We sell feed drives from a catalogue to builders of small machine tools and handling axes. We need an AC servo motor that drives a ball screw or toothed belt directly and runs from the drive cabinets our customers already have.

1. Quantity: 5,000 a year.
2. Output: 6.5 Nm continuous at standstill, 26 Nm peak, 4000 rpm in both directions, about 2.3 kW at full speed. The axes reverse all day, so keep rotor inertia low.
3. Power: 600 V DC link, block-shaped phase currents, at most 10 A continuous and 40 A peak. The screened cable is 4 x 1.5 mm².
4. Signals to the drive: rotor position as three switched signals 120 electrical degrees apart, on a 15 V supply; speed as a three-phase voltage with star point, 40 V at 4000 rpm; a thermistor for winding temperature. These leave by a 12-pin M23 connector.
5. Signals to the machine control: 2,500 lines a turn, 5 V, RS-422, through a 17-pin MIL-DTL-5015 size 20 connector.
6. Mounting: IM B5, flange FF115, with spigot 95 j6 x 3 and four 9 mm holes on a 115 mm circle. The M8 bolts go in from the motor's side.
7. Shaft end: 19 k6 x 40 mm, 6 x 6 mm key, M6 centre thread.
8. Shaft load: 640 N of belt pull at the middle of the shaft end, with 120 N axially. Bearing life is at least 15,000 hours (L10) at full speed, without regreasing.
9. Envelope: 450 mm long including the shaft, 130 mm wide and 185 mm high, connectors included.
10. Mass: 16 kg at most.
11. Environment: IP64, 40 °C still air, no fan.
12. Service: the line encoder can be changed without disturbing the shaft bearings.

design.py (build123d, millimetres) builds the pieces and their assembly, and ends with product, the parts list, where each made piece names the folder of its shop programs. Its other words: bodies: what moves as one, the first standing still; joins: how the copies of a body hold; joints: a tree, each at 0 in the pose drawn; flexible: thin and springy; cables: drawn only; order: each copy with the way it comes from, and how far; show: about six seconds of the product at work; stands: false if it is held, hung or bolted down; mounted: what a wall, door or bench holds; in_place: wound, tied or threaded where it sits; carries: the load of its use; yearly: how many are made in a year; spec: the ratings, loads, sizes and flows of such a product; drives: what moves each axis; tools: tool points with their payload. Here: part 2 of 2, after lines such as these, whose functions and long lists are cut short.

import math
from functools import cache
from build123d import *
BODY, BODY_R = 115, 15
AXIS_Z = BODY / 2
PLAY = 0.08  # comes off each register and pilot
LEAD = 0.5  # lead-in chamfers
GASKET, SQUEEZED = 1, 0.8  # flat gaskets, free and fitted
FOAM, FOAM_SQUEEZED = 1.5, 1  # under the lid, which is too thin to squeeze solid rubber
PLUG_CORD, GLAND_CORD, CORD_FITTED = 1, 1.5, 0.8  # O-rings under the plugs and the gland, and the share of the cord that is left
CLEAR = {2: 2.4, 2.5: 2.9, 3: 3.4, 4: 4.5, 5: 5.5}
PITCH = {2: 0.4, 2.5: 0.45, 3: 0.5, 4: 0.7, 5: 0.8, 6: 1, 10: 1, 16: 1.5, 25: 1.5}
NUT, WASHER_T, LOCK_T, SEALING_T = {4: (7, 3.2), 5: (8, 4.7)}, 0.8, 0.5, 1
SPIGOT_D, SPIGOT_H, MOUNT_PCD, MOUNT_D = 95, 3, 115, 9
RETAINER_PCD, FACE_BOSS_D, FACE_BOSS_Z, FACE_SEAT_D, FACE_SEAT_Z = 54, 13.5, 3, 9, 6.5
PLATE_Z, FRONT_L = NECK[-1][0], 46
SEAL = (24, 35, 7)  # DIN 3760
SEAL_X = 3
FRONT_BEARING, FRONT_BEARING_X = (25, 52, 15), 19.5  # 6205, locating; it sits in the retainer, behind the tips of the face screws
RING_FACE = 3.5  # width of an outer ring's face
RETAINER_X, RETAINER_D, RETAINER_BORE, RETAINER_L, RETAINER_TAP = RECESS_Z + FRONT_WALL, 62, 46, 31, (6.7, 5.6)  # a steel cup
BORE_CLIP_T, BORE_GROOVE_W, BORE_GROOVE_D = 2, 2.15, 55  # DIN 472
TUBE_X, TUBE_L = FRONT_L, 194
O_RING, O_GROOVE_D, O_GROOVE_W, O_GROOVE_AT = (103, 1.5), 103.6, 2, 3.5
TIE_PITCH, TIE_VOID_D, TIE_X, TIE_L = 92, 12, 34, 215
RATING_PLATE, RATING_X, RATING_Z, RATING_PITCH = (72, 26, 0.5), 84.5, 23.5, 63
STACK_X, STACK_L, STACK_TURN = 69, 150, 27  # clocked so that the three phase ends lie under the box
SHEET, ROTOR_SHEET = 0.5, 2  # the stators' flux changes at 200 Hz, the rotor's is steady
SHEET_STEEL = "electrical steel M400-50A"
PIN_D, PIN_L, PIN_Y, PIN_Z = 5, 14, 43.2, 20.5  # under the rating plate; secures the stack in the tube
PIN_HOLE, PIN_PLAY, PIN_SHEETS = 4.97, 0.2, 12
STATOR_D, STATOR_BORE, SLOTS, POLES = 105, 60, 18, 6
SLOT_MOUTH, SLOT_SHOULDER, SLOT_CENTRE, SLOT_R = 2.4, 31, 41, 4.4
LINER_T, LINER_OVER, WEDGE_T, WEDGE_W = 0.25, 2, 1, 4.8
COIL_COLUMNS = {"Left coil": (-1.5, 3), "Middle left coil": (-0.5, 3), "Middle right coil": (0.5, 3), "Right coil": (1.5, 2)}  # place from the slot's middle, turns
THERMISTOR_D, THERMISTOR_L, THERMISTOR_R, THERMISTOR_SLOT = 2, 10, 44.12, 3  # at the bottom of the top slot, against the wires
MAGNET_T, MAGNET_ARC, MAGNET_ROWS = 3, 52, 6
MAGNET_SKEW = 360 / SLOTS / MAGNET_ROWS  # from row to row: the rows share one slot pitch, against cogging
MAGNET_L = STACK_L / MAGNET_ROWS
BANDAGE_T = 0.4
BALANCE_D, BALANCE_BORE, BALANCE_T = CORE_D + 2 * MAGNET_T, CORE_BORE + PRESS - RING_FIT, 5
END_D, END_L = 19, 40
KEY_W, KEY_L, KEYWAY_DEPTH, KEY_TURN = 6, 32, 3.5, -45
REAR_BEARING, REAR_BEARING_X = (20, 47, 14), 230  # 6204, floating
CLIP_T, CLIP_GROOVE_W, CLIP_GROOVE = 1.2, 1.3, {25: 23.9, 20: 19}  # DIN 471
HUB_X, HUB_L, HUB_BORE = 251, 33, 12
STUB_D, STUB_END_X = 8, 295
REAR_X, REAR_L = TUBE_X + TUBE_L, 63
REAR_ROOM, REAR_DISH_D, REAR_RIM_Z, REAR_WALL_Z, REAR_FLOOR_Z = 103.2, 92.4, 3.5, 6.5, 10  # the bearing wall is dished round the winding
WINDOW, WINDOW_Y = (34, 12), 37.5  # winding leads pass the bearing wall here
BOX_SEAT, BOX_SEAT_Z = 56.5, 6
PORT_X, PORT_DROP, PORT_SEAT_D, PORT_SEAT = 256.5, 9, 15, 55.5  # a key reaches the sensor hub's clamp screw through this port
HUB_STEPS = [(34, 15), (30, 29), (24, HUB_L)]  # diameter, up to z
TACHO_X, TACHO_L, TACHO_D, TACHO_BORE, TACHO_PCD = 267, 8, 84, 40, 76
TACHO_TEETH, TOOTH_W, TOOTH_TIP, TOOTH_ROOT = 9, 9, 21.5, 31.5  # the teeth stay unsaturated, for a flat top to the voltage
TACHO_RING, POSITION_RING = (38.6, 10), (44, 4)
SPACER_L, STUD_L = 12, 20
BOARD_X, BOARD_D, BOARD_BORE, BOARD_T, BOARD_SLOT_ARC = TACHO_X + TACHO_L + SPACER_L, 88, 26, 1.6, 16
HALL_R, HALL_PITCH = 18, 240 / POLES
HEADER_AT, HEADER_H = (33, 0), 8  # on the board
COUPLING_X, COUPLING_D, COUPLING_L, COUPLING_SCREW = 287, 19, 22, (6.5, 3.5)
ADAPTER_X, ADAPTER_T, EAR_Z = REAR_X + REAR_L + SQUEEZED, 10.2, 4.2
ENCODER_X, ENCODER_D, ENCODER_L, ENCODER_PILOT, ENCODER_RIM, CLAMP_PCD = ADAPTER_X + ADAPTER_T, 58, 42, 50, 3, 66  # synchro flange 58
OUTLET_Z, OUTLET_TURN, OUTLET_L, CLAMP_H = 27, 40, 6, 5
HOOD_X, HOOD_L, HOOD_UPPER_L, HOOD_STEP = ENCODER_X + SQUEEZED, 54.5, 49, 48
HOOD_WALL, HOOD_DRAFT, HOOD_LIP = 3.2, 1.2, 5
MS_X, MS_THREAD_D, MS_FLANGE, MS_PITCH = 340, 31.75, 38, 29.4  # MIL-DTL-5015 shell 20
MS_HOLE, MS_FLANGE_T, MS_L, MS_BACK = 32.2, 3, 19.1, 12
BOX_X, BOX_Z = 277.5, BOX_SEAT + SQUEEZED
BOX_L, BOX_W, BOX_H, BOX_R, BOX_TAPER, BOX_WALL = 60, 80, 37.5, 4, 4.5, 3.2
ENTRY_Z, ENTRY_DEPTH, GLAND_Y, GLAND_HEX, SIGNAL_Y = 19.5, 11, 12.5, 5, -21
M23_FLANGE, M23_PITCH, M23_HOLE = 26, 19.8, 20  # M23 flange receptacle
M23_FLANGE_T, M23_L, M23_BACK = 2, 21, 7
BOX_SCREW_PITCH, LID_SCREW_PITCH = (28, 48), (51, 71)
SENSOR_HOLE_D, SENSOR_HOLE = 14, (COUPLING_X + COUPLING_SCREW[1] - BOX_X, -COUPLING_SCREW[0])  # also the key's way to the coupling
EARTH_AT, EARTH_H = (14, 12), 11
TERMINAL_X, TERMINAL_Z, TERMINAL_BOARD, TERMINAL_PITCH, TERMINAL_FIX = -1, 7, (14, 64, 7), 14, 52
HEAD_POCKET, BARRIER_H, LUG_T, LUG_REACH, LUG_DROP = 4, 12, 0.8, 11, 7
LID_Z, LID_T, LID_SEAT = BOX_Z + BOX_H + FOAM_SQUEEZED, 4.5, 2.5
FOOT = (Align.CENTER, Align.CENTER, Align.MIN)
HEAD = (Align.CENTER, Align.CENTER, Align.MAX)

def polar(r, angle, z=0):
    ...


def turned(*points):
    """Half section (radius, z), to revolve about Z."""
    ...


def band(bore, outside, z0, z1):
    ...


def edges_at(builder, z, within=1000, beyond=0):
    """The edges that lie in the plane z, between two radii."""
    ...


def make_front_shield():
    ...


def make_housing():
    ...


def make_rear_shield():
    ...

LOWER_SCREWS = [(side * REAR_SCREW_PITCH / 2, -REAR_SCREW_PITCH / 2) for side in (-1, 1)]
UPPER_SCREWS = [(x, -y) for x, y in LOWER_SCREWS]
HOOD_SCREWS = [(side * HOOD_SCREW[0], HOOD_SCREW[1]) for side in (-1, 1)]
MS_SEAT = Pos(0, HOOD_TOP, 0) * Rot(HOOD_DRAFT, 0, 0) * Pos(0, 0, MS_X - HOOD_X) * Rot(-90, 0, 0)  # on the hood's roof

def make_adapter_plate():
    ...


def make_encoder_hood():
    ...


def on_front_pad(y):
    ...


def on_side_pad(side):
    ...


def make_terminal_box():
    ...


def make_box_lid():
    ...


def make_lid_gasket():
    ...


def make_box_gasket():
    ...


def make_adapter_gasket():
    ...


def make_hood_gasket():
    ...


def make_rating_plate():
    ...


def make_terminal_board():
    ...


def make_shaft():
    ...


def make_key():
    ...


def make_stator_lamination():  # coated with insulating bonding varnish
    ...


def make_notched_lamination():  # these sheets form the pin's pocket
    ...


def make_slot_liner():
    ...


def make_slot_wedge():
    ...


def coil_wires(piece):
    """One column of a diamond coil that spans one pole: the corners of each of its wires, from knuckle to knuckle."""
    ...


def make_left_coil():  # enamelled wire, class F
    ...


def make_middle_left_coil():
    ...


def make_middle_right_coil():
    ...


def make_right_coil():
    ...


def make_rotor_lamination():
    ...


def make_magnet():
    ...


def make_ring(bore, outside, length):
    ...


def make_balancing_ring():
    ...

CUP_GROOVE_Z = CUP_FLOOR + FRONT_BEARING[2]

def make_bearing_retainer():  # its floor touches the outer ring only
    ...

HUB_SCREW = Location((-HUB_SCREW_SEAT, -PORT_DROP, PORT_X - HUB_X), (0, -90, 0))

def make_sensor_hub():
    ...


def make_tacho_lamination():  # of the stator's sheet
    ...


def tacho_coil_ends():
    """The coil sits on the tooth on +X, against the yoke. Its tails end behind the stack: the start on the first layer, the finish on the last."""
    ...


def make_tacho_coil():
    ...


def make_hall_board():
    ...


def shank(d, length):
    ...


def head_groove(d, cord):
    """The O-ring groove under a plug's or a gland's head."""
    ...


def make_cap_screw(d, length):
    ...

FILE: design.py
@cache
def make_slotted_screw(d, length):
    """ISO 1207 cheese head screws, and the blanking plugs."""
    head, height, slot = {2: (3.8, 1.4, 0.5), 2.5: (4.5, 1.8, 0.6), 3: (5.5, 2, 0.8), 4: (7, 2.6, 1.2), 10: (13.5, 2.2, 1.4), 16: (19, 5, 1.8)}[d]
    with BuildPart() as screw:
        Cylinder(head / 2, height, align=FOOT)
        fillet(edges_at(screw, height), height / 5)
        revolve(shank(d, length), Axis.Z)
        with Locations((0, 0, height)):
            Box(head * (0.7 if d >= 10 else 1.1), slot, height, mode=Mode.SUBTRACT)
        if d >= 10:
            revolve(head_groove(d, PLUG_CORD), Axis.Z, mode=Mode.SUBTRACT)
    return screw.part


def hexagon(flats, height):
    """A hexagon with its corners turned off, standing on z = 0."""
    r, fall = flats / 2, flats / 16
    with BuildPart() as part:
        with BuildSketch():
            RegularPolygon(r, 6, major_radius=False)
        extrude(amount=height)
        revolve(turned((0, 0), (0.98 * r, 0), (1.2 * r, fall), (1.2 * r, height - fall), (0.98 * r, height), (0, height)), Axis.Z, mode=Mode.INTERSECT)
    return part.part


def make_nut(d):
    with BuildPart() as nut:
        add(hexagon(*NUT[d]))
        Hole(d / 2)
    return nut.part


@cache
def make_hex_bolt(d, length):
    with BuildPart() as bolt:
        add(hexagon(NUT[d][0], 0.7 * d))
        revolve(shank(d, length), Axis.Z)
    return bolt.part


def make_rod(d, length):
    with BuildPart() as rod:
        revolve(shank(d, length), Axis.Z)
    return rod.part


def make_dowel():
    with BuildPart() as pin:
        Cylinder(PIN_D / 2, PIN_L, align=FOOT)
        chamfer(pin.edges().filter_by(GeomType.CIRCLE), LEAD)
    return pin.part


def make_o_ring(bore, cord):
    with BuildPart() as ring:
        Torus((bore + cord) / 2, cord / 2)
    return ring.part


def make_spacer():
    with BuildPart() as spacer:
        add(hexagon(5.5, SPACER_L))
        Hole(1.5)
    return spacer.part


def make_bearing_ring(size, outer):
    """The outer ring is drawn with the ball set and the seals; the balls run in the inner ring's groove."""
    bore, outside, width = size
    middle, ball = bore + 0.32 * (outside - bore), 0.29 * (outside - bore)
    with BuildPart() as ring:
        revolve(band(middle + 0.6, outside, 0, width) if outer else band(bore, middle, 0, width), Axis.Z)
        chamfer(ring.edges().filter_by(GeomType.CIRCLE).group_by(SortBy.RADIUS)[-1 if outer else 0], 0.6)
        with Locations((0, 0, width / 2)):
            Torus((bore + outside) / 4, ball / 2 - 0.02 * outer, mode=Mode.ADD if outer else Mode.SUBTRACT)
        for z in (0, width - 0.4) if outer else ():
            revolve(band(middle, outside - 2 * RING_FACE, z, z + 0.4), Axis.Z, mode=Mode.SUBTRACT)
    return ring.part


def make_circlip(shaft_d):
    groove = CLIP_GROOVE[shaft_d] / 2
    with BuildPart() as clip:
        with BuildSketch():
            with Locations((-0.6, 0)):
                Circle(groove + 2.2)
            with Locations((groove + 1.6, 0)):
                RectangleRounded(4.6, 10, 1.5)
                Rectangle(10, 1.6, mode=Mode.SUBTRACT)
                with GridLocations(1, 5.8, 1, 2):
                    Circle(1, mode=Mode.SUBTRACT)
            Circle(groove, mode=Mode.SUBTRACT)
        extrude(amount=CLIP_T)
    return clip.part


def make_bore_circlip():
    groove = BORE_GROOVE_D / 2
    with BuildPart() as clip:
        with BuildSketch():
            Circle(groove)
            with Locations((1, 0)):
                Circle(groove - 3.7, mode=Mode.SUBTRACT)
            with Locations((groove - 4.7, 0)):
                RectangleRounded(5.4, 22, 2)
                Rectangle(12, 11, mode=Mode.SUBTRACT)
                with GridLocations(1, 16.5, 1, 2):
                    Circle(1.25, mode=Mode.SUBTRACT)
        extrude(amount=BORE_CLIP_T)
    return clip.part


def make_wave_spring():
    """Four waves, 4 high when free; its crests are drawn 0.1 into the outer ring and the shield."""
    room, thick = REAR_X + REAR_WALL_Z - REAR_BEARING_X - REAR_BEARING[2], 0.4
    swing = (room - thick) / 2
    with BuildPart() as spring:
        with BuildLine(mode=Mode.PRIVATE) as rims:
            for d in (REAR_BEARING[1] - 2 * RING_FACE, REAR_BEARING[1] - 0.5):
                Spline(*[polar(d / 2, a, swing + (swing + 0.1) * math.cos(math.radians(4 * a))) for a in range(0, 360, 15)], periodic=True)
        extrude(Face.make_surface_from_curves(*rims.edges()), amount=thick, dir=(0, 0, 1))
    return spring.part


def make_shaft_seal():
    lip, outside, width = SEAL[0] / 2 - 0.25, SEAL[1] / 2 + 0.12, SEAL[2]  # drawn free: lip and rim press
    with BuildPart() as seal:
        revolve(turned((outside, 0), (outside, width), (outside - 1.5, width), (outside - 1.5, 1.5), (lip + 2, 1.5), (lip + 2, width - 1),
                       (lip + 0.8, width - 1), (lip, width - 1.8), (lip, width - 2.4), (lip + 1, 1.5), (lip + 1, 0)), Axis.Z)
    return seal.part


def make_thermistor():
    with BuildPart() as bead:
        Cylinder(THERMISTOR_D / 2, THERMISTOR_L, align=HEAD)
        fillet(edges_at(bead, -THERMISTOR_L), 0.6)
    return bead.part


def make_header():
    with BuildPart() as header:
        Box(12, 4.5, HEADER_H - 2, align=FOOT)
        Box(10.6, 3.4, HEADER_H, align=FOOT)
        with Locations((0, 2.25, 2)):
            Box(6, 1, HEADER_H, align=FOOT, mode=Mode.SUBTRACT)  # keying slot
    return header.part


def make_hall_latch():  # SOT-23
    with BuildPart() as latch:
        Box(2.9, 1.3, 1.1, align=FOOT)
        with Locations((-0.95, -0.9), (0.95, -0.9), (0, 0.9)):
            Box(0.4, 0.6, 0.15, align=FOOT)  # legs
    return latch.part


def make_coupling():
    r, hub = COUPLING_D / 2, 2 * COUPLING_SCREW[1]
    folds = [(r - 0.5 if k % 2 else r - 2.5, hub + k * (COUPLING_L - 2 * hub) / 10) for k in range(11)]
    with BuildPart() as coupling:
        revolve(turned((STUB_D / 2, 0), (r, 0), (r, hub), *folds, (r, COUPLING_L - hub), (r, COUPLING_L), (3, COUPLING_L), (3, COUPLING_L - hub),
                       (r - 3, COUPLING_L - hub), (r - 3, hub), (STUB_D / 2, hub)), Axis.Z)
        for z in (hub / 2, COUPLING_L - hub / 2):
            with Locations((-COUPLING_SCREW[0], 0, z)):
                Box(8, 0.8, hub, mode=Mode.SUBTRACT)
            with Locations(Location((-COUPLING_SCREW[0], 3, z), (-90, 0, 0))):  # its clamp screws
                Cylinder(2.2, r, align=FOOT, mode=Mode.SUBTRACT)
                Cylinder(1.9, 2, align=FOOT)
                Cylinder(1, 6, align=HEAD)
    return coupling.part


def make_encoder_body():
    r, pilot = ENCODER_D / 2, (ENCODER_PILOT - PLAY) / 2
    with BuildPart() as encoder:
        revolve(turned((3.05, -3), (pilot - LEAD, -3), (pilot, LEAD - 3), (pilot, 0), (r, 0), (r, ENCODER_RIM), (r - 3, ENCODER_RIM), (r - 3, 2 * ENCODER_RIM),
                       (r, 2 * ENCODER_RIM), (r, ENCODER_L - 1.5), (r - 1.5, ENCODER_L), (0, ENCODER_L), (0, 20), (3.05, 20)), Axis.Z)
        with BuildSketch(Plane(polar(r - 2, OUTLET_TURN, OUTLET_Z), z_dir=polar(1, OUTLET_TURN))):
            RegularPolygon(5, 6, major_radius=False)
        extrude(amount=2 + OUTLET_L)
    return encoder.part


def make_encoder_shaft():
    with BuildPart() as shaft:
        revolve(turned((0, -13), (2.5, -13), (3, -12.5), (3, 19.95), (0, 19.95)), Axis.Z)
    return shaft.part


def make_synchro_clamp():
    heel, short = (CLAMP_PCD - ENCODER_D) / 2 - 0.2, 0.1  # the heel is short, so that the lip squeezes the encoder's rim
    with BuildPart() as clamp:
        revolve(turned((1.6, short), (heel, short), (heel, ENCODER_RIM), (6, ENCODER_RIM), (6, CLAMP_H), (1.6, CLAMP_H)), Axis.Z)
    return clamp.part


def make_gland_body():
    with BuildPart() as gland:
        add(hexagon(30, GLAND_HEX))
        revolve(shank(25, 8), Axis.Z)
        revolve(head_groove(25, GLAND_CORD), Axis.Z, mode=Mode.SUBTRACT)
        revolve(turned((0, -8), (8, -8), (8, -2), (10, -2), (10, GLAND_HEX), (0, GLAND_HEX)), Axis.Z, mode=Mode.SUBTRACT)
        with Locations((0, 0, -2)):
            Cylinder(9, 1, align=HEAD)  # dust membrane, pierced by the cable
    return gland.part


def make_gland_screw():
    with BuildPart() as screw:
        with Locations((0, 0, 2)):
            add(hexagon(27, GLAND_HEX))
        revolve(band(0, 20, -GLAND_HEX - 1, 2), Axis.Z)
        Hole(7.5)
        chamfer(edges_at(screw, GLAND_HEX + 2, within=8), 0.8)
    return screw.part


def make_flange_gasket(flange, pitch, bore, screw):
    with BuildPart() as gasket:
        with BuildSketch():
            RectangleRounded(flange, flange, (flange - pitch) / 2)
            Circle(bore / 2, mode=Mode.SUBTRACT)
            with GridLocations(pitch, pitch, 2, 2):
                Circle(screw / 2 + 0.05, mode=Mode.SUBTRACT)
        extrude(amount=GASKET)
    return gasket.part


def make_signal_shell():
    with BuildPart() as shell:
        with BuildSketch():
            RectangleRounded(M23_FLANGE, M23_FLANGE, 3)
            with GridLocations(M23_PITCH, M23_PITCH, 2, 2):
                Circle(CLEAR[2.5] / 2, mode=Mode.SUBTRACT)
        extrude(amount=M23_FLANGE_T)
        revolve(turned((0, -4), (M23_HOLE / 2 - 0.15, -4), (M23_HOLE / 2 - 0.15, 0), (10.7, 0), (10.7, 14), (11.5, 14.5), (11.5, M23_L - 0.5), (11, M23_L), (0, M23_L)), Axis.Z)
        revolve(turned((0, -4), (8.5, -4), (8.5, 12), (10.2, 12), (10.2, M23_L), (0, M23_L)), Axis.Z, mode=Mode.SUBTRACT)
    return shell.part


def make_encoder_shell():
    r = MS_THREAD_D / 2
    crests = [(r - 0.7 * (k % 2), 5 + 0.7 * k) for k in range(18)]  # 1 1/4-18 UNEF
    with BuildPart() as shell:
        with BuildSketch():
            RectangleRounded(MS_FLANGE, MS_FLANGE, 4)
            with GridLocations(MS_PITCH, MS_PITCH, 2, 2):
                Circle(1.5, mode=Mode.SUBTRACT)
        extrude(amount=-MS_FLANGE_T)
        revolve(turned((0, -10), (r - 1.5, -10), (r - 1.5, 0), (r, 0), *crests, (r - 0.7, MS_L), (0, MS_L)), Axis.Z)
        revolve(turned((0, -10), (12.5, -10), (12.5, 5), (13.7, 5), (13.7, MS_L), (0, MS_L)), Axis.Z, mode=Mode.SUBTRACT)
        with Locations((0, -13.4, 5)):
            Box(2, 1.6, MS_L - 5.5, align=FOOT)  # polarising key
    return shell.part


def make_pin_insert(d, back, face, tip, circles):
    with BuildPart() as insert:
        revolve(band(0, d, back, face), Axis.Z)
        for radius, count in circles:
            with Locations((0, 0, face)), PolarLocations(radius, count):
                Cylinder(d / 32, tip - face, align=FOOT)
    return insert.part


def make_cable_lug():
    with BuildPart() as lug:
        with BuildSketch():
            Circle(4)
            Rectangle(LUG_REACH, 4, align=(Align.MAX, Align.CENTER))
            Circle(2.15, mode=Mode.SUBTRACT)
        extrude(amount=LUG_T)
        with Locations((-LUG_REACH, 0, LUG_T)):
            Cylinder(2.2, LUG_DROP + LUG_T, align=HEAD)
    return lug.part


# Places

def at(x, y=0, z=0, turn=0):
    """At station x, y and z from the motor's axis; the piece's +Z points to the rear."""
    return Pos(x, y, AXIS_Z + z) * Plane.YZ.location * Rot(0, 0, turn)


def ahead(x, y=0, z=0, turn=0):
    """The same, with the piece's +Z toward the drive end."""
    return at(x, y, z) * Rot(0, 180, 0) * Rot(0, 0, turn)


def square(pitch_x, pitch_y=None):
    return [(i * pitch_x / 2, j * (pitch_y or pitch_x) / 2) for i in (-1, 1) for j in (-1, 1)]


def circle(d, count, start=0):
    return [tuple(polar(d / 2, start + 360 * k / count))[:2] for k in range(count)]


SHEETS, CORE_SHEETS, TACHO_SHEETS = round(STACK_L / SHEET), round(STACK_L / ROTOR_SHEET), round(TACHO_L / SHEET)
FIRST_NOTCH = round((RATING_X - STACK_X) / SHEET - PIN_SHEETS / 2)
NOTCHED = range(FIRST_NOTCH, FIRST_NOTCH + PIN_SHEETS)
SLOT_TURNS = [STACK_TURN + k * 360 / SLOTS for k in range(SLOTS)]
COILS = [at(STACK_X, turn=a + 180 / POLES) for a in SLOT_TURNS]
TACHO_COILS = [at(TACHO_X + TACHO_L / 2, turn=50 + k * 360 / TACHO_TEETH) for k in range(TACHO_TEETH)]
MAGNET_TURNS = [(row, pole * 360 / POLES + (row - (MAGNET_ROWS - 1) / 2) * MAGNET_SKEW) for row in range(MAGNET_ROWS) for pole in range(POLES)]
BOX = Pos(BOX_X, 0, AXIS_Z + BOX_Z)
BOARD = ahead(BOARD_X + BOARD_T)
HEADER = BOARD * Pos(*HEADER_AT) * Rot(180, 0, 0)
SIGNAL = BOX * on_front_pad(SIGNAL_Y) * Pos(0, 0, SQUEEZED)
GLAND = BOX * on_front_pad(GLAND_Y)
ROOF = at(HOOD_X) * MS_SEAT
UNDER_ROOF = ROOF * Pos(0, 0, -HOOD_WALL - SQUEEZED)
PORT = Location((PORT_X, -PORT_SEAT, AXIS_Z - PORT_DROP), (90, 0, 100))
EARTH = BOX * Pos(*EARTH_AT, EARTH_H)
RATING = Location((RATING_X, -BODY / 2, AXIS_Z + RATING_Z), (90, 0, 0))
TERMINALS = [BOX * Pos(TERMINAL_X, k * TERMINAL_PITCH, TERMINAL_Z + TERMINAL_BOARD[2]) for k in (1, 0, -1)]
PTC = at(STACK_X + STACK_L + LINER_OVER, turn=SLOT_TURNS[THERMISTOR_SLOT]) * Pos(THERMISTOR_R, 0)

if __name__ == "__main__":
    stator_lamination, notched_lamination = make_stator_lamination(), make_notched_lamination()
    rotor_lamination, tacho_lamination = make_rotor_lamination(), make_tacho_lamination()
    liner, wedge, left_coil, right_coil, tacho_coil = make_slot_liner(), make_slot_wedge(), make_left_coil(), make_right_coil(), make_tacho_coil()
    middle_left_coil, middle_right_coil = make_middle_left_coil(), make_middle_right_coil()
    magnet, balancing_ring, tie_rod, tie_nut = make_magnet(), make_balancing_ring(), make_rod(5, TIE_L), make_nut(5)
    o_ring, plug_ring, sealing_ring = make_o_ring(*O_RING), make_o_ring(16, PLUG_CORD), make_ring(4.2, 8, SEALING_T)
    stud, lock_washer, hall_latch = make_rod(3, STUD_L), make_ring(4.3, 9, LOCK_T), make_hall_latch()
    spacer, clamp, lug, brass_nut, brass_washer = make_spacer(), make_synchro_clamp(), make_cable_lug(), make_nut(4), make_ring(4.3, 9, WASHER_T)
    assembly = Compound(children=[
        at(TUBE_X) * make_housing(),  # Housing-1
        at(0) * make_front_shield(),  # Front shield-1
        at(REAR_X) * make_rear_shield(),  # Rear shield-1
        *[at(x) * o_ring for x in (TUBE_X + O_GROOVE_AT, REAR_X - O_GROOVE_AT)],  # O-ring
        *[ahead(TIE_X, *p) * tie_rod for p in square(TIE_PITCH)],  # Tie rod
        *[ahead(PLATE_Z, *p) * tie_nut for p in square(TIE_PITCH)],  # Tie nut
        *[at(STACK_X + k * SHEET, turn=STACK_TURN) * stator_lamination for k in range(SHEETS) if k not in NOTCHED],  # Stator lamination
        *[at(STACK_X + k * SHEET, turn=STACK_TURN) * notched_lamination for k in NOTCHED],  # Notched lamination
        Location((RATING_X, -PIN_Y, AXIS_Z + PIN_Z), (90, 0, 0)) * make_dowel(),  # Stator pin-1
        *[at(STACK_X - LINER_OVER, turn=a) * liner for a in SLOT_TURNS],  # Slot liner
        *[at(STACK_X - LINER_OVER, turn=a) * Pos(SLOT_SHOULDER + WEDGE_T / 2, 0) * wedge for a in SLOT_TURNS],  # Slot wedge
        *[place * left_coil for place in COILS],  # Left coil
        *[place * middle_left_coil for place in COILS],  # Middle left coil
        *[place * middle_right_coil for place in COILS],  # Middle right coil
        *[place * right_coil for place in COILS],  # Right coil
        PTC * make_thermistor(),  # Thermistor-1
        at(0, turn=KEY_TURN) * make_shaft(),  # Shaft-1
        at(-END_L / 2, turn=KEY_TURN) * Pos(END_D / 2 - KEYWAY_DEPTH, 0) * make_key(),  # Parallel key-1
        *[at(x) * balancing_ring for x in (STACK_X - BALANCE_T, STACK_X + STACK_L)],  # Balancing ring
        *[at(STACK_X + k * ROTOR_SHEET) * rotor_lamination for k in range(CORE_SHEETS)],  # Rotor lamination
        *[at(STACK_X + row * MAGNET_L, turn=a - MAGNET_ARC / 2) * magnet for row, a in MAGNET_TURNS],  # Rotor magnet
        at(STACK_X - 3) * make_ring(BALANCE_D, BALANCE_D + 2 * BANDAGE_T, STACK_L + 6),  # Bandage-1
        at(FRONT_BEARING_X) * make_bearing_ring(FRONT_BEARING, False),  # Front bearing inner-1
        at(FRONT_BEARING_X) * make_bearing_ring(FRONT_BEARING, True),  # Front bearing outer-1
        at(REAR_BEARING_X) * make_bearing_ring(REAR_BEARING, False),  # Rear bearing inner-1
        at(REAR_BEARING_X) * make_bearing_ring(REAR_BEARING, True),  # Rear bearing outer-1
        at(FRONT_BEARING_X - CLIP_T) * make_circlip(FRONT_BEARING[0]),  # Front circlip-1
        at(REAR_BEARING_X + REAR_BEARING[2]) * make_circlip(REAR_BEARING[0]),  # Rear circlip-1
        at(REAR_BEARING_X + REAR_BEARING[2]) * make_wave_spring(),  # Wave spring-1
        at(SEAL_X) * make_shaft_seal(),  # Shaft seal-1
        at(RETAINER_X) * make_bearing_retainer(),  # Bearing retainer-1
        at(RETAINER_X + CUP_GROOVE_Z) * make_bore_circlip(),  # Retainer circlip-1
        *[ahead(FACE_SEAT_Z, *p) * sealing_ring for p in circle(RETAINER_PCD, 4)],  # Sealing washer
        *[ahead(FACE_SEAT_Z - SEALING_T, *p, turn=60) * make_slotted_screw(4, 10) for p in circle(RETAINER_PCD, 4)],  # Face screw
        at(HUB_X) * make_sensor_hub(),  # Sensor hub-1
        at(HUB_X) * HUB_SCREW * make_cap_screw(4, 12),  # Hub screw-1
        at(HUB_X + HUB_STEPS[0][1]) * make_ring(HUB_STEPS[1][0] + 0.06, *TACHO_RING),  # Tacho magnet ring-1
        at(HUB_X + HUB_STEPS[1][1]) * make_ring(HUB_STEPS[2][0] + 0.06, *POSITION_RING),  # Position magnet ring-1
        *[at(TACHO_X + k * SHEET) * tacho_lamination for k in range(TACHO_SHEETS)],  # Tacho lamination
        *[place * tacho_coil for place in TACHO_COILS],  # Tacho coil
        *[at(TACHO_X + (TACHO_L + STUD_L) / 2, *p) * stud for p in circle(TACHO_PCD, 4, 45)],  # Tacho stud
        *[at(TACHO_X + TACHO_L, *p) * spacer for p in circle(TACHO_PCD, 4, 45)],  # Spacer
        BOARD * make_hall_board(),  # Hall board-1
        HEADER * make_header(),  # Hall connector-1
        *[BOARD * Pos(polar(HALL_R, k * HALL_PITCH, BOARD_T)) * Rot(0, 0, k * HALL_PITCH) * hall_latch for k in (-1, 0, 1)],  # Hall latch
        *[at(BOARD_X + BOARD_T, *p) * make_cap_screw(3, 6) for p in circle(TACHO_PCD, 4, 45)],  # Board screw
        PORT * make_slotted_screw(10, 5),  # Side plug-1
        PORT * Pos(0, 0, CORD_FITTED * PLUG_CORD / 2) * make_o_ring(10, PLUG_CORD),  # Port O-ring-1
        at(COUPLING_X) * make_coupling(),  # Coupling-1
        at(ADAPTER_X - (GASKET + SQUEEZED) / 2) * make_adapter_gasket(),  # Adapter gasket-1
        at(ADAPTER_X) * make_adapter_plate(),  # Adapter plate-1
        *[at(ENCODER_X, *p) * make_cap_screw(4, 20) for p in UPPER_SCREWS],  # Adapter screw
        at(ENCODER_X) * make_encoder_body(),  # Encoder body-1
        at(ENCODER_X) * make_encoder_shaft(),  # Encoder shaft-1
        *[at(ENCODER_X, *p) * clamp for p in circle(CLAMP_PCD, 3, 90)],  # Synchro clamp
        *[at(ENCODER_X + CLAMP_H, *p) * make_cap_screw(3, 10) for p in circle(CLAMP_PCD, 3, 90)],  # Clamp screw
        at(HOOD_X - (GASKET + SQUEEZED) / 2) * make_hood_gasket(),  # Hood gasket-1
        at(HOOD_X) * make_encoder_hood(),  # Encoder hood-1
        *[at(HOOD_X + HOOD_LIP, *p) * make_cap_screw(4, 25) for p in LOWER_SCREWS],  # Lower hood screw
        *[at(HOOD_X + HOOD_UPPER_L, *p) * make_cap_screw(4, 55) for p in HOOD_SCREWS],  # Upper hood screw
        UNDER_ROOF * Pos(0, 0, (SQUEEZED - GASKET) / 2) * make_flange_gasket(MS_FLANGE, MS_PITCH, MS_HOLE, 3),  # Roof gasket-1
        UNDER_ROOF * make_encoder_shell(),  # Encoder connector-1
        UNDER_ROOF * make_pin_insert(25, -MS_BACK, 5, 14, [(9.5, 11), (4.8, 5), (0, 1)]),  # Encoder connector insert-1
        *[ROOF * Pos(*p) * make_slotted_screw(3, 8) for p in square(MS_PITCH)],  # Roof screw
        BOX * Pos(0, 0, -(GASKET + SQUEEZED) / 2) * make_box_gasket(),  # Box gasket-1
        BOX * make_terminal_box(),  # Terminal box-1
        *[BOX * Pos(*p, BOX_WALL) * make_cap_screw(4, 12) for p in square(*BOX_SCREW_PITCH)],  # Box screw
        BOX * Pos(TERMINAL_X, 0, TERMINAL_Z) * make_terminal_board(),  # Terminal board-1
        *[TERMINALS[1] * Pos(0, side * TERMINAL_FIX / 2, -HEAD_POCKET) * make_cap_screw(4, 8) for side in (-1, 1)],  # Fixing screw
        *[place * Pos(0, 0, HEAD_POCKET - TERMINAL_BOARD[2]) * Rot(180, 0, 0) * make_hex_bolt(4, 16) for place in TERMINALS],  # Terminal bolt
        *[place * lug for place in TERMINALS],  # Cable lug
        *[place * Pos(0, 0, z) * brass_nut for z in (LUG_T, LUG_T + NUT[4][1] + WASHER_T + LOCK_T) for place in TERMINALS],  # Terminal nut
        *[place * Pos(0, 0, LUG_T + NUT[4][1]) * brass_washer for place in TERMINALS],  # Terminal washer
        EARTH * brass_washer,  # Terminal washer-4
        *[place * Pos(0, 0, LUG_T + NUT[4][1] + WASHER_T) * lock_washer for place in TERMINALS],  # Lock washer
        EARTH * Pos(0, 0, WASHER_T) * lock_washer,  # Lock washer-4
        EARTH * Pos(0, 0, WASHER_T + LOCK_T) * make_slotted_screw(4, 8),  # Earth screw-1
        GLAND * Pos(0, 0, CORD_FITTED * GLAND_CORD / 2) * make_o_ring(25, GLAND_CORD),  # Gland O-ring-1
        GLAND * make_gland_body(),  # Gland body-1
        GLAND * Pos(0, 0, GLAND_HEX) * Rot(0, 0, 5) * make_gland_screw(),  # Gland cap-1
        SIGNAL * Pos(0, 0, -(GASKET + SQUEEZED) / 2) * make_flange_gasket(M23_FLANGE, M23_PITCH, M23_HOLE, 2.5),  # Signal gasket-1
        SIGNAL * make_signal_shell(),  # Signal connector-1
        SIGNAL * make_pin_insert(17, -M23_BACK, 12, 19, [(6.3, 9), (2.4, 3)]),  # Signal connector insert-1
        *[SIGNAL * Pos(*p, M23_FLANGE_T) * make_slotted_screw(2.5, 6) for p in square(M23_PITCH)],  # Connector screw
        *[BOX * on_side_pad(side) * Rot(0, 0, 25) * make_slotted_screw(16, 6) for side in (-1, 1)],  # Box plug
        *[BOX * on_side_pad(side) * Pos(0, 0, CORD_FITTED * PLUG_CORD / 2) * plug_ring for side in (-1, 1)],  # Entry O-ring
        Pos(BOX_X, 0, AXIS_Z + LID_Z - (FOAM + FOAM_SQUEEZED) / 2) * make_lid_gasket(),  # Lid gasket-1
        Pos(BOX_X, 0, AXIS_Z + LID_Z) * make_box_lid(),  # Box lid-1
        *[Pos(BOX_X + x, y, AXIS_Z + LID_Z + LID_SEAT) * make_slotted_screw(4, 10) for x, y in square(*LID_SCREW_PITCH)],  # Lid screw
        RATING * make_rating_plate(),  # Rating plate-1
        *[RATING * Pos(side * RATING_PITCH / 2, 0, RATING_PLATE[2]) * Rot(0, 0, 60) * make_slotted_screw(2, 4) for side in (-1, 1)],  # Plate screw
    ])


def copies(piece, count, first=1):
    return [f"{piece}-{k}" for k in range(first, first + count)]


def put(names, way, travel, **more):
    return {"put": [names] if isinstance(names, str) else names, "from": list(way), "travel": travel, **more}


def made(piece, material, finish, **more):
    return {piece: {"folder": piece.lower().replace(" ", "_"), "material": material, "finish": finish, **more}}


def thread(d, z0, z1, male=True, xy=(0, 0), pitch=None):
    return {"male": male, "d": d, "pitch": pitch or PITCH[d], "from": [*xy, z0], "to": [*xy, z1]}


def slotted(d, length, finish="zinc steel"):
    return {"bought": f"slotted cheese head screw ISO 1207 M{d}x{length}", "material": "steel", "finish": finish, "threads": [thread(d, 0, -length)]}


def point(place, position, heading):
    start = (place * Pos(Vector(position))).position
    way = ((place * Pos(Vector(position) + heading)).position - start).normalized()
    return ["stator", [round(v, 2) for v in start], [round(v, 3) for v in way]]


def via(x, y, z, heading):
    return point(Pos(0, 0, AXIS_Z), (x, y, z), heading)


def cable(d, colour, *points):
    return {"d": d, "finish": f"{colour} plastic", "through": list(points)}


def wire_end(place, corner):
    """Radius, angle and station of a coil's end."""
    p = (place * Pos(corner)).position
    return math.hypot(p.Y, p.Z - AXIS_Z), math.degrees(math.atan2(p.Z - AXIS_Z, p.Y)), p.X


def round_axis(r, angle, x, way, climb=0):
    return point(at(0), polar(r, angle, x), polar(1, angle + math.copysign(90, way), climb))


def jumper(d, colour, start, end, rise, bulge=0):
    """A sleeved link that runs the short way round the axis, from one coil end to another."""
    (r0, a0, x0), (r1, a1, x1) = start, end
    arc = (a1 - a0 + 180) % 360 - 180
    climb = 3.5 * rise / (r0 * math.radians(abs(arc)))
    return cable(d, colour, round_axis(*start, arc, climb), round_axis((r0 + r1) / 2 + bulge, a0 + arc / 2, x0 + rise, arc), round_axis(*end, arc, -climb))


def phase_wiring():
    """The six coils of a phase lie in series, every second one reversed; the three phases meet in a star."""
    starts, ends = zip(*[(column[0][0], column[-1][-1]) for column in map(coil_wires, COIL_COLUMNS)])
    tails = [(wire_end(place, starts[0]), wire_end(place, ends[-1])) for place in COILS]
    wires, stars = [cable(1.8, "brown", point(place, a, b - a), point(place, b, b - a)) for place in COILS for a, b in zip(ends, starts[1:])], []
    for first, terminal, colour, bulge in zip((0, 2, 4), TERMINALS, ("red", "yellow", "blue"), (-1.5, 0, 1.5)):
        row = [tails[(first + k * SLOTS // POLES) % SLOTS] for k in range(POLES)]
        wires += [jumper(1.8, colour, a[1 - k % 2], b[1 - k % 2], 2, bulge) for k, (a, b) in enumerate(zip(row, row[1:]))]
        stars.append(row[-1][0])
        r, angle, x = row[0][0]
        y, way = terminal.position.Y, 1 if angle < 90 else -1
        wires.append(cable(2, colour, round_axis(r, angle, x, way, 0.25 if y else 1), via(REAR_X + REAR_FLOOR_Z + 1, 0.8 * y, WINDOW_Y, (1, 0, 0.3)),
                           via(terminal.position.X - LUG_REACH, y, BOX_SEAT - 5, UP), point(terminal, (-LUG_REACH, 0, -LUG_DROP), UP)))
    return wires + [jumper(1.8, "black", a, b, 1.8, 1) for a, b in zip(stars, stars[1:])]


def to_signal_connector(dx, dy, pin):
    """Up through the sensor opening, over the end of the terminal board, and into the back of the insert. In the box the leads wear a sleeve rated for 600 V."""
    x, y = SENSOR_HOLE[0] + dx, SENSOR_HOLE[1] + dy
    return [point(BOX, (x, y, -6), UP), point(BOX, (x, y, 7), UP), point(BOX, (TERMINAL_X, SIGNAL_Y - 1.5 + pin[1], ENTRY_Z + 3 + pin[0]), (-1, -0.2, 0)),
            point(SIGNAL, (*pin, -M23_BACK), UP)]


def sensor_wiring():
    ends = [[wire_end(place, end) for end in tacho_coil_ends()] for place in TACHO_COILS]
    links = [jumper(0.8, "white", ends[k][1], ends[k + 3][0], 2) for k in range(TACHO_TEETH - 3)]
    star = [jumper(0.8, "black", ends[k][1], ends[k + 1][1], 2) for k in (-3, -2)]
    leads = []
    for k, (end, colour) in enumerate(((ends[-1][1], "black"), (ends[0][0], "white"), (ends[1][0], "white"), (ends[2][0], "white"))):
        r, angle, x = end
        leads.append(cable(1, colour, point(at(0), polar(r, angle, x), (0, 1, 0.6)), via(x + 3.5, 0.4 * polar(r, angle).X - 3, BOARD_D / 2 - 8, (0, -polar(1, angle).X, 1)),
                           *to_signal_connector(-4.5, 2.4 - 1.6 * k, (-1.5, 2.4 - 1.6 * k))))
    hall = cable(2.5, "grey", point(HEADER, (0, 0, HEADER_H), UP), via(ADAPTER_X + 1.5, 3 - HEADER_AT[0], 11, (0, 0.35, 1)), *to_signal_connector(4.8, 0, (2, -2.5)))
    ptc = cable(1.2, "white", point(PTC, (0, 0, 0), UP), via(STACK_X + STACK_L + 10, 1.5, THERMISTOR_R + 2, (1, -0.25, 0)),
                via(REAR_X - 2, -2, THERMISTOR_R + 2, (1, -0.35, -0.2)), via(REAR_X + REAR_WALL_Z + 2, -5, WINDOW_Y + 4, (1, 0, 0)),
                via(TACHO_X + 3, -7, TACHO_D / 2 + 2, (1, -0.1, 0)), *to_signal_connector(-1, -5, (2, 1.5)))
    outlet = point(at(ENCODER_X), polar(ENCODER_D / 2 + OUTLET_L, OUTLET_TURN, OUTLET_Z), polar(1, OUTLET_TURN))
    encoder = cable(4, "black", outlet, via(MS_X, 20, 52, (0, -1, 0.35)), point(UNDER_ROOF, (0, 0, -MS_BACK), UP))
    return [*links, *star, *leads, hall, ptc, encoder]


GREY = "#6c6d7c paint"
FORWARD, BACK, UP, DOWN, NEAR, FAR = (-1, 0, 0), (1, 0, 0), (0, 0, 1), (0, 0, -1), (0, -1, 0), (0, 1, 0)
ROOF_UP = Plane(ROOF).z_dir
PLAIN_SHEETS, ROTOR_SHEETS, TACHO_STACK = copies("Stator lamination", SHEETS - PIN_SHEETS), copies("Rotor lamination", CORE_SHEETS), copies("Tacho lamination", TACHO_SHEETS)
STATOR_SHEETS = PLAIN_SHEETS[:FIRST_NOTCH] + copies("Notched lamination", PIN_SHEETS) + PLAIN_SHEETS[FIRST_NOTCH:]
LINERS, WEDGES, MAGNETS = copies("Slot liner", SLOTS), copies("Slot wedge", SLOTS), copies("Rotor magnet", len(MAGNET_TURNS))
WINDING = [copies(piece, SLOTS) for piece in COIL_COLUMNS]
ENCODER = "incremental encoder 58 mm, synchro flange, 2500 lines, RS-422, 5 V 0.6 W"
SIGNAL_PLUG, ENCODER_PLUG = "M23 signal connector, flange receptacle, 12 pins, keyed", "encoder connector MIL-DTL-5015 20-29P, rear-mounted with tapped flange, 17 pins, keyed"
GLAND_NAME = "polyamide cable gland M25x1.5 with pressure screw"

product = {
    "name": "AC servo motor 6.5 Nm, 4000 rpm",
    "yearly": 5000,
    "pieces": {
        **made("Housing", "aluminium 6063-T6", GREY),
        **made("Front shield", "aluminium A380", "aluminium", inside=GREY),  # only the flange is bare; neck and plate are painted grey
        **made("Rear shield", "aluminium A380", GREY, threads=[thread(5, 0, 10.5, False, p) for p in square(TIE_PITCH)]),
        **made("Adapter plate", "aluminium A380", GREY),
        **made("Encoder hood", "aluminium A380", GREY),
        **made("Terminal box", "aluminium A380", GREY),
        **made("Box lid", "aluminium A380", GREY),
        **made("Shaft", "steel C45", "steel"),
        **made("Stator lamination", SHEET_STEEL, "steel"),
        **made("Notched lamination", SHEET_STEEL, "steel"),
        **made("Rotor lamination", "steel DC01", "steel"),

        **made("Tacho lamination", SHEET_STEEL, "steel"),
        **made("Left coil", "copper", "copper", flexible=True),
        **made("Middle left coil", "copper", "copper", flexible=True),
        **made("Middle right coil", "copper", "copper", flexible=True),
        **made("Right coil", "copper", "copper", flexible=True),
        **made("Tacho coil", "copper", "copper", flexible=True),
        **made("Slot liner", "PET", "white plastic"),
        **made("Slot wedge", "PET", "white plastic", flexible=True),
        **made("Balancing ring", "aluminium 6061-T6", "aluminium"),
        **made("Bearing retainer", "mild steel S235", "blackened steel"),
        **made("Sensor hub", "free-cutting steel 11SMnPb30", "blackened steel"),
        **made("Hall board", "FR4", "green plastic"),
        **made("Terminal board", "bakelite", "brown plastic"),
        **made("Adapter gasket", "rubber NBR", "black rubber"),
        **made("Hood gasket", "rubber NBR", "black rubber"),
        **made("Box gasket", "rubber NBR", "black rubber"),
        **made("Lid gasket", "foam", "black rubber"),  # closed-cell nitrile sponge
        **made("Rating plate", "aluminium 5052-H32", "aluminium"),
        "Rotor magnet": {"bought": "Sm2Co17 arc magnet R29 x R26 x 25, 52 degrees", "material": "samarium cobalt", "finish": "nickel", "grams": 15.5},  # north and south outward by turns
        "Bandage": {"bought": "glass-fibre banding tape 10 x 0.2, two layers", "material": "glass fibre", "finish": "#c9b56a plastic", "grams": 21},
        "Thermistor": {"bought": "miniature PTC thermistor 150 C, DIN 44081", "material": "ceramic", "finish": "blue plastic", "grams": 0.2},
        "Tacho magnet ring": {"bought": "ring magnet 38.6 x 30 x 10, 6 poles radial", "material": "samarium cobalt", "finish": "nickel", "grams": 38},
        "Position magnet ring": {"bought": "ring magnet 44 x 24 x 4, 6 poles axial", "material": "ferrite", "finish": "dark grey plastic", "grams": 21},
        "Front bearing inner": {"bought": "BEARING 6205"},
        "Front bearing outer": {"bought": "BEARING 6205"},
        "Rear bearing inner": {"bought": "BEARING 6204"},
        "Rear bearing outer": {"bought": "BEARING 6204"},
        "Front circlip": {"bought": "circlip DIN 471 25 x 1.2", "material": "spring steel", "finish": "blackened steel", "flexible": True},
        "Rear circlip": {"bought": "circlip DIN 471 20 x 1.2", "material": "spring steel", "finish": "blackened steel", "flexible": True},
        "Retainer circlip": {"bought": "internal circlip DIN 472 52 x 2", "material": "spring steel", "finish": "blackened steel", "flexible": True},
        "Wave spring": {"bought": "bearing preload wave washer 40 x 46.5, 4 free, 100 N", "material": "spring steel", "finish": "blackened steel", "flexible": True},
        "Shaft seal": {"bought": "shaft seal DIN 3760 A 24x35x7 FKM", "material": "rubber FKM", "finish": "black rubber", "grams": 6},
        "O-ring": {"bought": "ORING 103x1.5"},
        "Port O-ring": {"bought": "ORING 10x1"},
        "Entry O-ring": {"bought": "ORING 16x1"},
        "Gland O-ring": {"bought": "ORING 25x1.5"},
        "Signal gasket": {"bought": "flange gasket for M23 receptacle, 26 square", "material": "rubber NBR", "finish": "black rubber"},
        "Roof gasket": {"bought": "flange gasket for MIL-DTL-5015 shell 20", "material": "rubber CR", "finish": "black rubber"},
        "Sealing washer": {"bought": "copper washer DIN 7603 A 4x8x1", "material": "copper", "finish": "tin"},
        "Stator pin": {"bought": f"ISO2338 {PIN_D}x{PIN_L}"},
        "Parallel key": {"bought": "parallel key DIN 6885 A 6x6x32", "material": "steel", "finish": "steel"},
        "Coupling": {"bought": "bellows coupling 19 x 22 with clamp hubs, bores 8 and 6", "material": "stainless steel", "finish": "steel", "grams": 16},
        "Encoder body": {"bought": ENCODER, "material": "aluminium", "finish": "aluminium", "grams": 280},
        "Encoder shaft": {"bought": ENCODER, "material": "stainless steel", "finish": "steel", "grams": 7},
        "Synchro clamp": {"bought": "synchro flange clamp, 12 across, for M3", "material": "steel", "finish": "zinc steel"},
        "Hall connector": {"bought": "JST PH 5-way keyed header with plug", "material": "PA6", "finish": "white plastic", "grams": 1},
        "Hall latch": {"bought": "Hall latch SOT-23, 3.5 to 24 V, open drain", "material": "FR4", "finish": "black plastic", "grams": 0.01},  # moulded in filled epoxy
        "Signal connector": {"bought": SIGNAL_PLUG, "material": "brass", "finish": "nickel", "grams": 27},
        "Signal connector insert": {"bought": SIGNAL_PLUG, "material": "PBT-GF30", "finish": "black plastic", "grams": 8},
        "Encoder connector": {"bought": ENCODER_PLUG, "material": "aluminium", "finish": "nickel", "grams": 21, "threads": [thread(3, 0, -MS_FLANGE_T, False, p) for p in square(MS_PITCH)]},
        "Encoder connector insert": {"bought": ENCODER_PLUG, "material": "PBT-GF30", "finish": "brown plastic", "grams": 20},
        "Gland body": {"bought": GLAND_NAME, "material": "PA6", "finish": "#ece4d2 plastic", "threads": [thread(25, 0, -8), thread(20, GLAND_HEX, -2, False, pitch=1.5)]},
        "Gland cap": {"bought": GLAND_NAME, "material": "PA6", "finish": "#ece4d2 plastic", "threads": [thread(20, 2, -GLAND_HEX - 1, pitch=1.5)]},
        "Box plug": {"bought": "slotted blanking plug M16x1.5", "material": "brass", "finish": GREY, "threads": [thread(16, 0, -6)]},
        "Side plug": {"bought": "slotted blanking plug M10x1", "material": "brass", "finish": GREY, "threads": [thread(10, 0, -5)]},
        "Cable lug": {"bought": "angled ring terminal M4, 1.5 to 2.5 mm2", "material": "copper", "finish": "tin"},  # shrink sleeve covers the barrel and the lead's end
        "Spacer": {"bought": "hexagon spacer M3 x 12, tapped through", "material": "brass", "finish": "brass", "threads": [thread(3, SPACER_L, 0, False)]},
        "Tacho stud": {"bought": f"ROD M3x{STUD_L}"},
        "Tie rod": {"bought": f"ROD M5x{TIE_L}", "finish": GREY},
        "Tie nut": {"bought": "ISO4032 M5", "finish": GREY},
        "Hub screw": {"bought": "ISO4762 M4x12"},
        "Board screw": {"bought": "ISO4762 M3x6"},
        "Clamp screw": {"bought": "ISO4762 M3x10"},
        "Adapter screw": {"bought": "ISO4762 M4x20"},
        "Lower hood screw": {"bought": "ISO4762 M4x25", "finish": GREY},
        "Upper hood screw": {"bought": "ISO4762 M4x55", "finish": GREY},
        "Box screw": {"bought": "ISO4762 M4x12"},
        "Fixing screw": {"bought": "ISO4762 M4x8"},
        "Terminal bolt": {"bought": "ISO4017 M4x16", "finish": "brass"},
        "Terminal nut": {"bought": "ISO4032 M4", "finish": "brass"},
        "Terminal washer": {"bought": "ISO7089 M4", "finish": "brass"},
        "Lock washer": {"bought": "DIN137 M4"},
        "Earth screw": slotted(4, 8),
        "Face screw": slotted(4, 10),
        "Lid screw": slotted(4, 10, GREY),
        "Roof screw": slotted(3, 8, GREY),
        "Connector screw": slotted(2.5, 6, GREY),
        "Plate screw": slotted(2, 4),
    },
    "bodies": {
        "stator": ["Housing-1"],
        "rotor": ["Shaft-1", "Parallel key-1", *copies("Balancing ring", 2), *ROTOR_SHEETS, *MAGNETS, "Bandage-1", "Front bearing inner-1", "Rear bearing inner-1",
                  "Front circlip-1", "Rear circlip-1", "Sensor hub-1", "Hub screw-1", "Tacho magnet ring-1", "Position magnet ring-1", "Coupling-1", "Encoder shaft-1"],
    },
    # Every screw, stud and tie nut outside the terminals goes in with thread locker, which also seals its thread.
    "joins": [
        *[[a, b, "glue"] for stack in (STATOR_SHEETS, ROTOR_SHEETS, TACHO_STACK) for a, b in zip(stack, stack[1:])],  # bonding varnish, baked
        *[[sheet, "Housing-1", "press"] for sheet in STATOR_SHEETS],  # the tube is heated and shrunk on
        ["Stator pin-1", "Housing-1", "press"],
        *[[sheet, "Shaft-1", "press"] for sheet in ROTOR_SHEETS],
        *[[liner, STATOR_SHEETS[0], "glue"] for liner in LINERS],  # one dip in resin bonds sheets, liners, wedges, wires and thermistor all over
        *[[wedge, liner, "glue"] for wedge, liner in zip(WEDGES, LINERS)],
        *[[coil, wedge, "glue"] for column in WINDING for coil, wedge in zip(column, WEDGES)],
        ["Thermistor-1", LINERS[THERMISTOR_SLOT], "glue"],
        *[[coil, TACHO_STACK[0], "glue"] for coil in copies("Tacho coil", TACHO_TEETH)],  # wound on the coated teeth and varnished
        *[[tile, ROTOR_SHEETS[int((row + 0.5) * CORE_SHEETS / MAGNET_ROWS)], "glue"] for tile, (row, _) in zip(MAGNETS, MAGNET_TURNS)],  # to every sheet under the tile
        *[["Bandage-1", ring, "glue"] for ring in copies("Balancing ring", 2)],  # cured onto the magnets too
        *[[piece, "Shaft-1", "press"] for piece in ("Balancing ring-1", "Balancing ring-2", "Front bearing inner-1", "Rear bearing inner-1", "Parallel key-1")],
        ["Front bearing outer-1", "Bearing retainer-1", "glue"],  # anaerobic retaining compound, so that the circlip's play gives the shaft no end float
        ["Shaft seal-1", "Front shield-1", "press"],
        ["Sensor hub-1", "Shaft-1", "clamp"],
        ["Tacho magnet ring-1", "Sensor hub-1", "glue"],
        ["Position magnet ring-1", "Sensor hub-1", "glue"],
        ["Coupling-1", "Shaft-1", "clamp"],
        ["Coupling-1", "Encoder shaft-1", "clamp"],
        ["Hall connector-1", "Hall board-1", "solder"],
        *[[latch, "Hall board-1", "solder"] for latch in copies("Hall latch", 3)],
    ],
    "joints": [{"name": "shaft", "type": "hinge", "on": "stator", "moves": "rotor", "at": [FRONT_BEARING_X + FRONT_BEARING[2] / 2, 0, AXIS_Z], "axis": [1, 0, 0]}],
    # The motor is its own drive: the whole wound stack acts on all 36 magnets. 6.5 Nm holds at stall, 5.5 at full speed
    "drives": [{"joint": "shaft", "by": ["Stator lamination-1", "Rotor magnet-1"], "rated": 6.5, "peak": 26, "speed": 4000 * 6, "brake": False}],
    "tools": [{"on": "Shaft-1", "at": [-END_L / 2, 0, AXIS_Z], "payload_kg": 65}],  # it has no payload, but bears a belt's 640 N here
    "carries": [{"on": ["Shaft-1"], "newtons": 640}],
    # Supplies, all from the drive cabinet, which also holds the stop circuit (brake, block the pulses, open the contactor):
    #   600 V link, fused inverter: 8.2 A at stall, 33 A peak, 4 x 1.5 mm2 through the gland to bolts U, V, W and the earth screw; three phase leads to the star winding
    #   15 V, 55 mA: signal connector, five-core lead (15 V, 0 V, three positions) to the Hall board
    #   tachogenerator, 40 V at 4000 rpm: three phases and star point to the signal connector, for the speed input
    #   PTC, 2.5 V at most: twin lead to the signal connector, for the overtemperature input
    #   5 V, 120 mA, machine control: encoder connector, screened eight-core lead (supply and three RS-422 pairs) to the encoder
    "cables": [*phase_wiring(), *sensor_wiring()],
    "order": [
        {"group": "wound stator", "steps": [
            {"put": [STATOR_SHEETS[0]]},
            *[put(sheet, BACK, 5) for sheet in STATOR_SHEETS[1:]],
            put(LINERS, BACK, STACK_L + 10),
            put("Thermistor-1", BACK, 30),
            *[{"put": column, "in_place": "wound"} for column in WINDING],  # formed beforehand, and fed wire by wire through the slots' mouths
            {"put": WEDGES, "in_place": "threaded"}]},  # pushed along the slots, bending under the end turns
        {"group": "rotor", "steps": [
            {"put": ["Shaft-1"]},
            put("Balancing ring-1", BACK, 240),
            {"group": "core", "steps": [{"put": [ROTOR_SHEETS[0]]}, *[put(sheet, BACK, 5) for sheet in ROTOR_SHEETS[1:]]]},
            put("@core", BACK, 240),
            *[put(MAGNETS[row * POLES:(row + 1) * POLES], BACK, 240) for row in range(MAGNET_ROWS)],
            put("Balancing ring-2", BACK, 90),
            {"put": ["Bandage-1"], "in_place": "wound"},
            {"group": "front bearing", "steps": [{"put": ["Bearing retainer-1"]}, put(["Front bearing inner-1", "Front bearing outer-1"], BACK, 30), put("Retainer circlip-1", BACK, 15)]},
            put("@front bearing", FORWARD, 90),  # pressed on by the inner ring, through the cup's floor
            put("Front circlip-1", FORWARD, 65),
            put(["Rear bearing inner-1", "Rear bearing outer-1"], BACK, 80),
            put("Rear circlip-1", BACK, 60),
            {"group": "front shield", "steps": [{"put": ["Front shield-1"]}, put("Shaft seal-1", BACK, 60), put("O-ring-1", BACK, 15)]},
            put("@front shield", FORWARD, 100),
            put(copies("Sealing washer", 4), FORWARD, 55),
            put(copies("Face screw", 4), FORWARD, 80)]},
        {"put": ["Housing-1"]},
        put("@wound stator", FORWARD, 210),
        put("Stator pin-1", NEAR, 20),
        {"group": "rear shield", "steps": [{"put": ["Rear shield-1"]}, put("O-ring-2", FORWARD, 15), put("Wave spring-1", FORWARD, 25), put(copies("Tie rod", 4), FORWARD, 30)]},
        put("@rear shield", BACK, 220),
        put("@rotor", FORWARD, 280),
        *[{"put": [nut], "path": [[-9, 0, 0], [0, y, 0]]} for nut, (y, _) in zip(copies("Tie nut", 4), square(TIE_PITCH))],
        {"group": "sensor rotor", "steps": [{"put": ["Sensor hub-1"]}, put("Tacho magnet ring-1", BACK, 30), put("Position magnet ring-1", BACK, 15)]},
        {"group": "tacho stator", "steps": [{"put": [TACHO_STACK[0]]}, *[put(sheet, BACK, 5) for sheet in TACHO_STACK[1:]], {"put": copies("Tacho coil", TACHO_TEETH), "in_place": "wound"}]},
        put(copies("Tacho stud", 4), BACK, 50),
        put("@tacho stator", BACK, 50),
        put(copies("Spacer", 4), BACK, 50),
        put("@sensor rotor", BACK, 60),
        put("Hub screw-1", NEAR, 80),
        put("Port O-ring-1", NEAR, 10),
        put("Side plug-1", NEAR, 15),
        {"group": "Hall carrier", "steps": [{"put": ["Hall board-1"]}, put(copies("Hall latch", 3), FORWARD, 10), put("Hall connector-1", BACK, 10)]},
        put("@Hall carrier", BACK, 30),
        put(copies("Board screw", 4), BACK, 30),
        {"group": "encoder", "steps": [{"put": ["Encoder body-1", "Encoder shaft-1"]}, put("Coupling-1", FORWARD, 20)]},
        {"group": "encoder mount", "steps": [
            {"put": ["Adapter plate-1"]},
            put("Adapter gasket-1", FORWARD, 15),
            put("@encoder", BACK, 40),
            *[put(clamp, (0, y, z), 70) for clamp, (y, z) in zip(copies("Synchro clamp", 3), circle(2, 3, 90))],
            put(copies("Clamp screw", 3), BACK, 55)]},
        put("@encoder mount", BACK, 30),  # the coupling is then clamped from above, through the sensor leads' opening
        put(copies("Adapter screw", 2), BACK, 70),
        {"group": "hood", "steps": [
            {"put": ["Encoder hood-1"]},
            *[{"put": names, "path": [list(ROOF_UP * -25), [-60, 0, 0]]} for names in (["Roof gasket-1"], ["Encoder connector-1", "Encoder connector insert-1"])],
            put(copies("Roof screw", 4), ROOF_UP, 30)]},
        put("Hood gasket-1", BACK, 50),
        put("@hood", BACK, 60),
        put(copies("Lower hood screw", 2) + copies("Upper hood screw", 2), BACK, 80),
        {"group": "terminal board", "steps": [
            {"put": ["Terminal board-1"]},
            put(copies("Terminal bolt", 3), DOWN, 25),
            put(copies("Cable lug", 3), UP, 30),
            put(copies("Terminal nut", 3), UP, 20),
            put(copies("Terminal washer", 3), UP, 20),
            put(copies("Lock washer", 3), UP, 20),
            put(copies("Terminal nut", 3, 4), UP, 20)]},
        {"group": "box", "steps": [
            {"put": ["Terminal box-1"]},
            put(["Signal gasket-1", "Gland O-ring-1"], FORWARD, 10),
            put("Entry O-ring-1", NEAR, 10),
            put("Entry O-ring-2", FAR, 10),
            put(["Signal connector-1", "Signal connector insert-1"], FORWARD, 20),
            put(copies("Connector screw", 4), FORWARD, 35),
            put(["Gland body-1", "Gland cap-1"], FORWARD, 35),
            put("Box plug-1", NEAR, 25),
            put("Box plug-2", FAR, 25)]},
        put("Box gasket-1", UP, 60),
        put("@box", UP, 60),
        put(copies("Box screw", 4), UP, 60),
        put("@terminal board", UP, 50),
        put(copies("Fixing screw", 2), UP, 50),
        put("Terminal washer-4", UP, 45),
        put("Lock washer-4", UP, 45),
        put("Earth screw-1", UP, 50),
        put("Lid gasket-1", UP, 20),
        put("Box lid-1", UP, 20),
        put(copies("Lid screw", 4), UP, 25),
        put("Rating plate-1", NEAR, 10),
        put(copies("Plate screw", 2), NEAR, 10),
        put("Parallel key-1", (0, *circle(2, 1, KEY_TURN)[0]), 15),
    ],
    "show": [{"move": {"shaft": 180}, "seconds": 1}, {"move": {"shaft": 90}, "seconds": 0.7}, {"move": {"shaft": 1260}, "seconds": 3, "steady": True}, {"move": {"shaft": 900}, "seconds": 1.3}],
    "stands": False,
    "mounted": ["Front shield-1"],
    "spec": {"grams": 14000, "size": [410, BODY, 166], "volts": 600, "watts": 2300, "ip": 64, "mates": [["Front shield-1", f"PCD {MOUNT_PCD}"]],
             "loads": [{"joint": "shaft", "newton_metres": 26}, {"on": "Shaft-1", "newtons": 640, "way": [0, 0, -1], "at": [-END_L / 2, 0, AXIS_Z]}]},
}
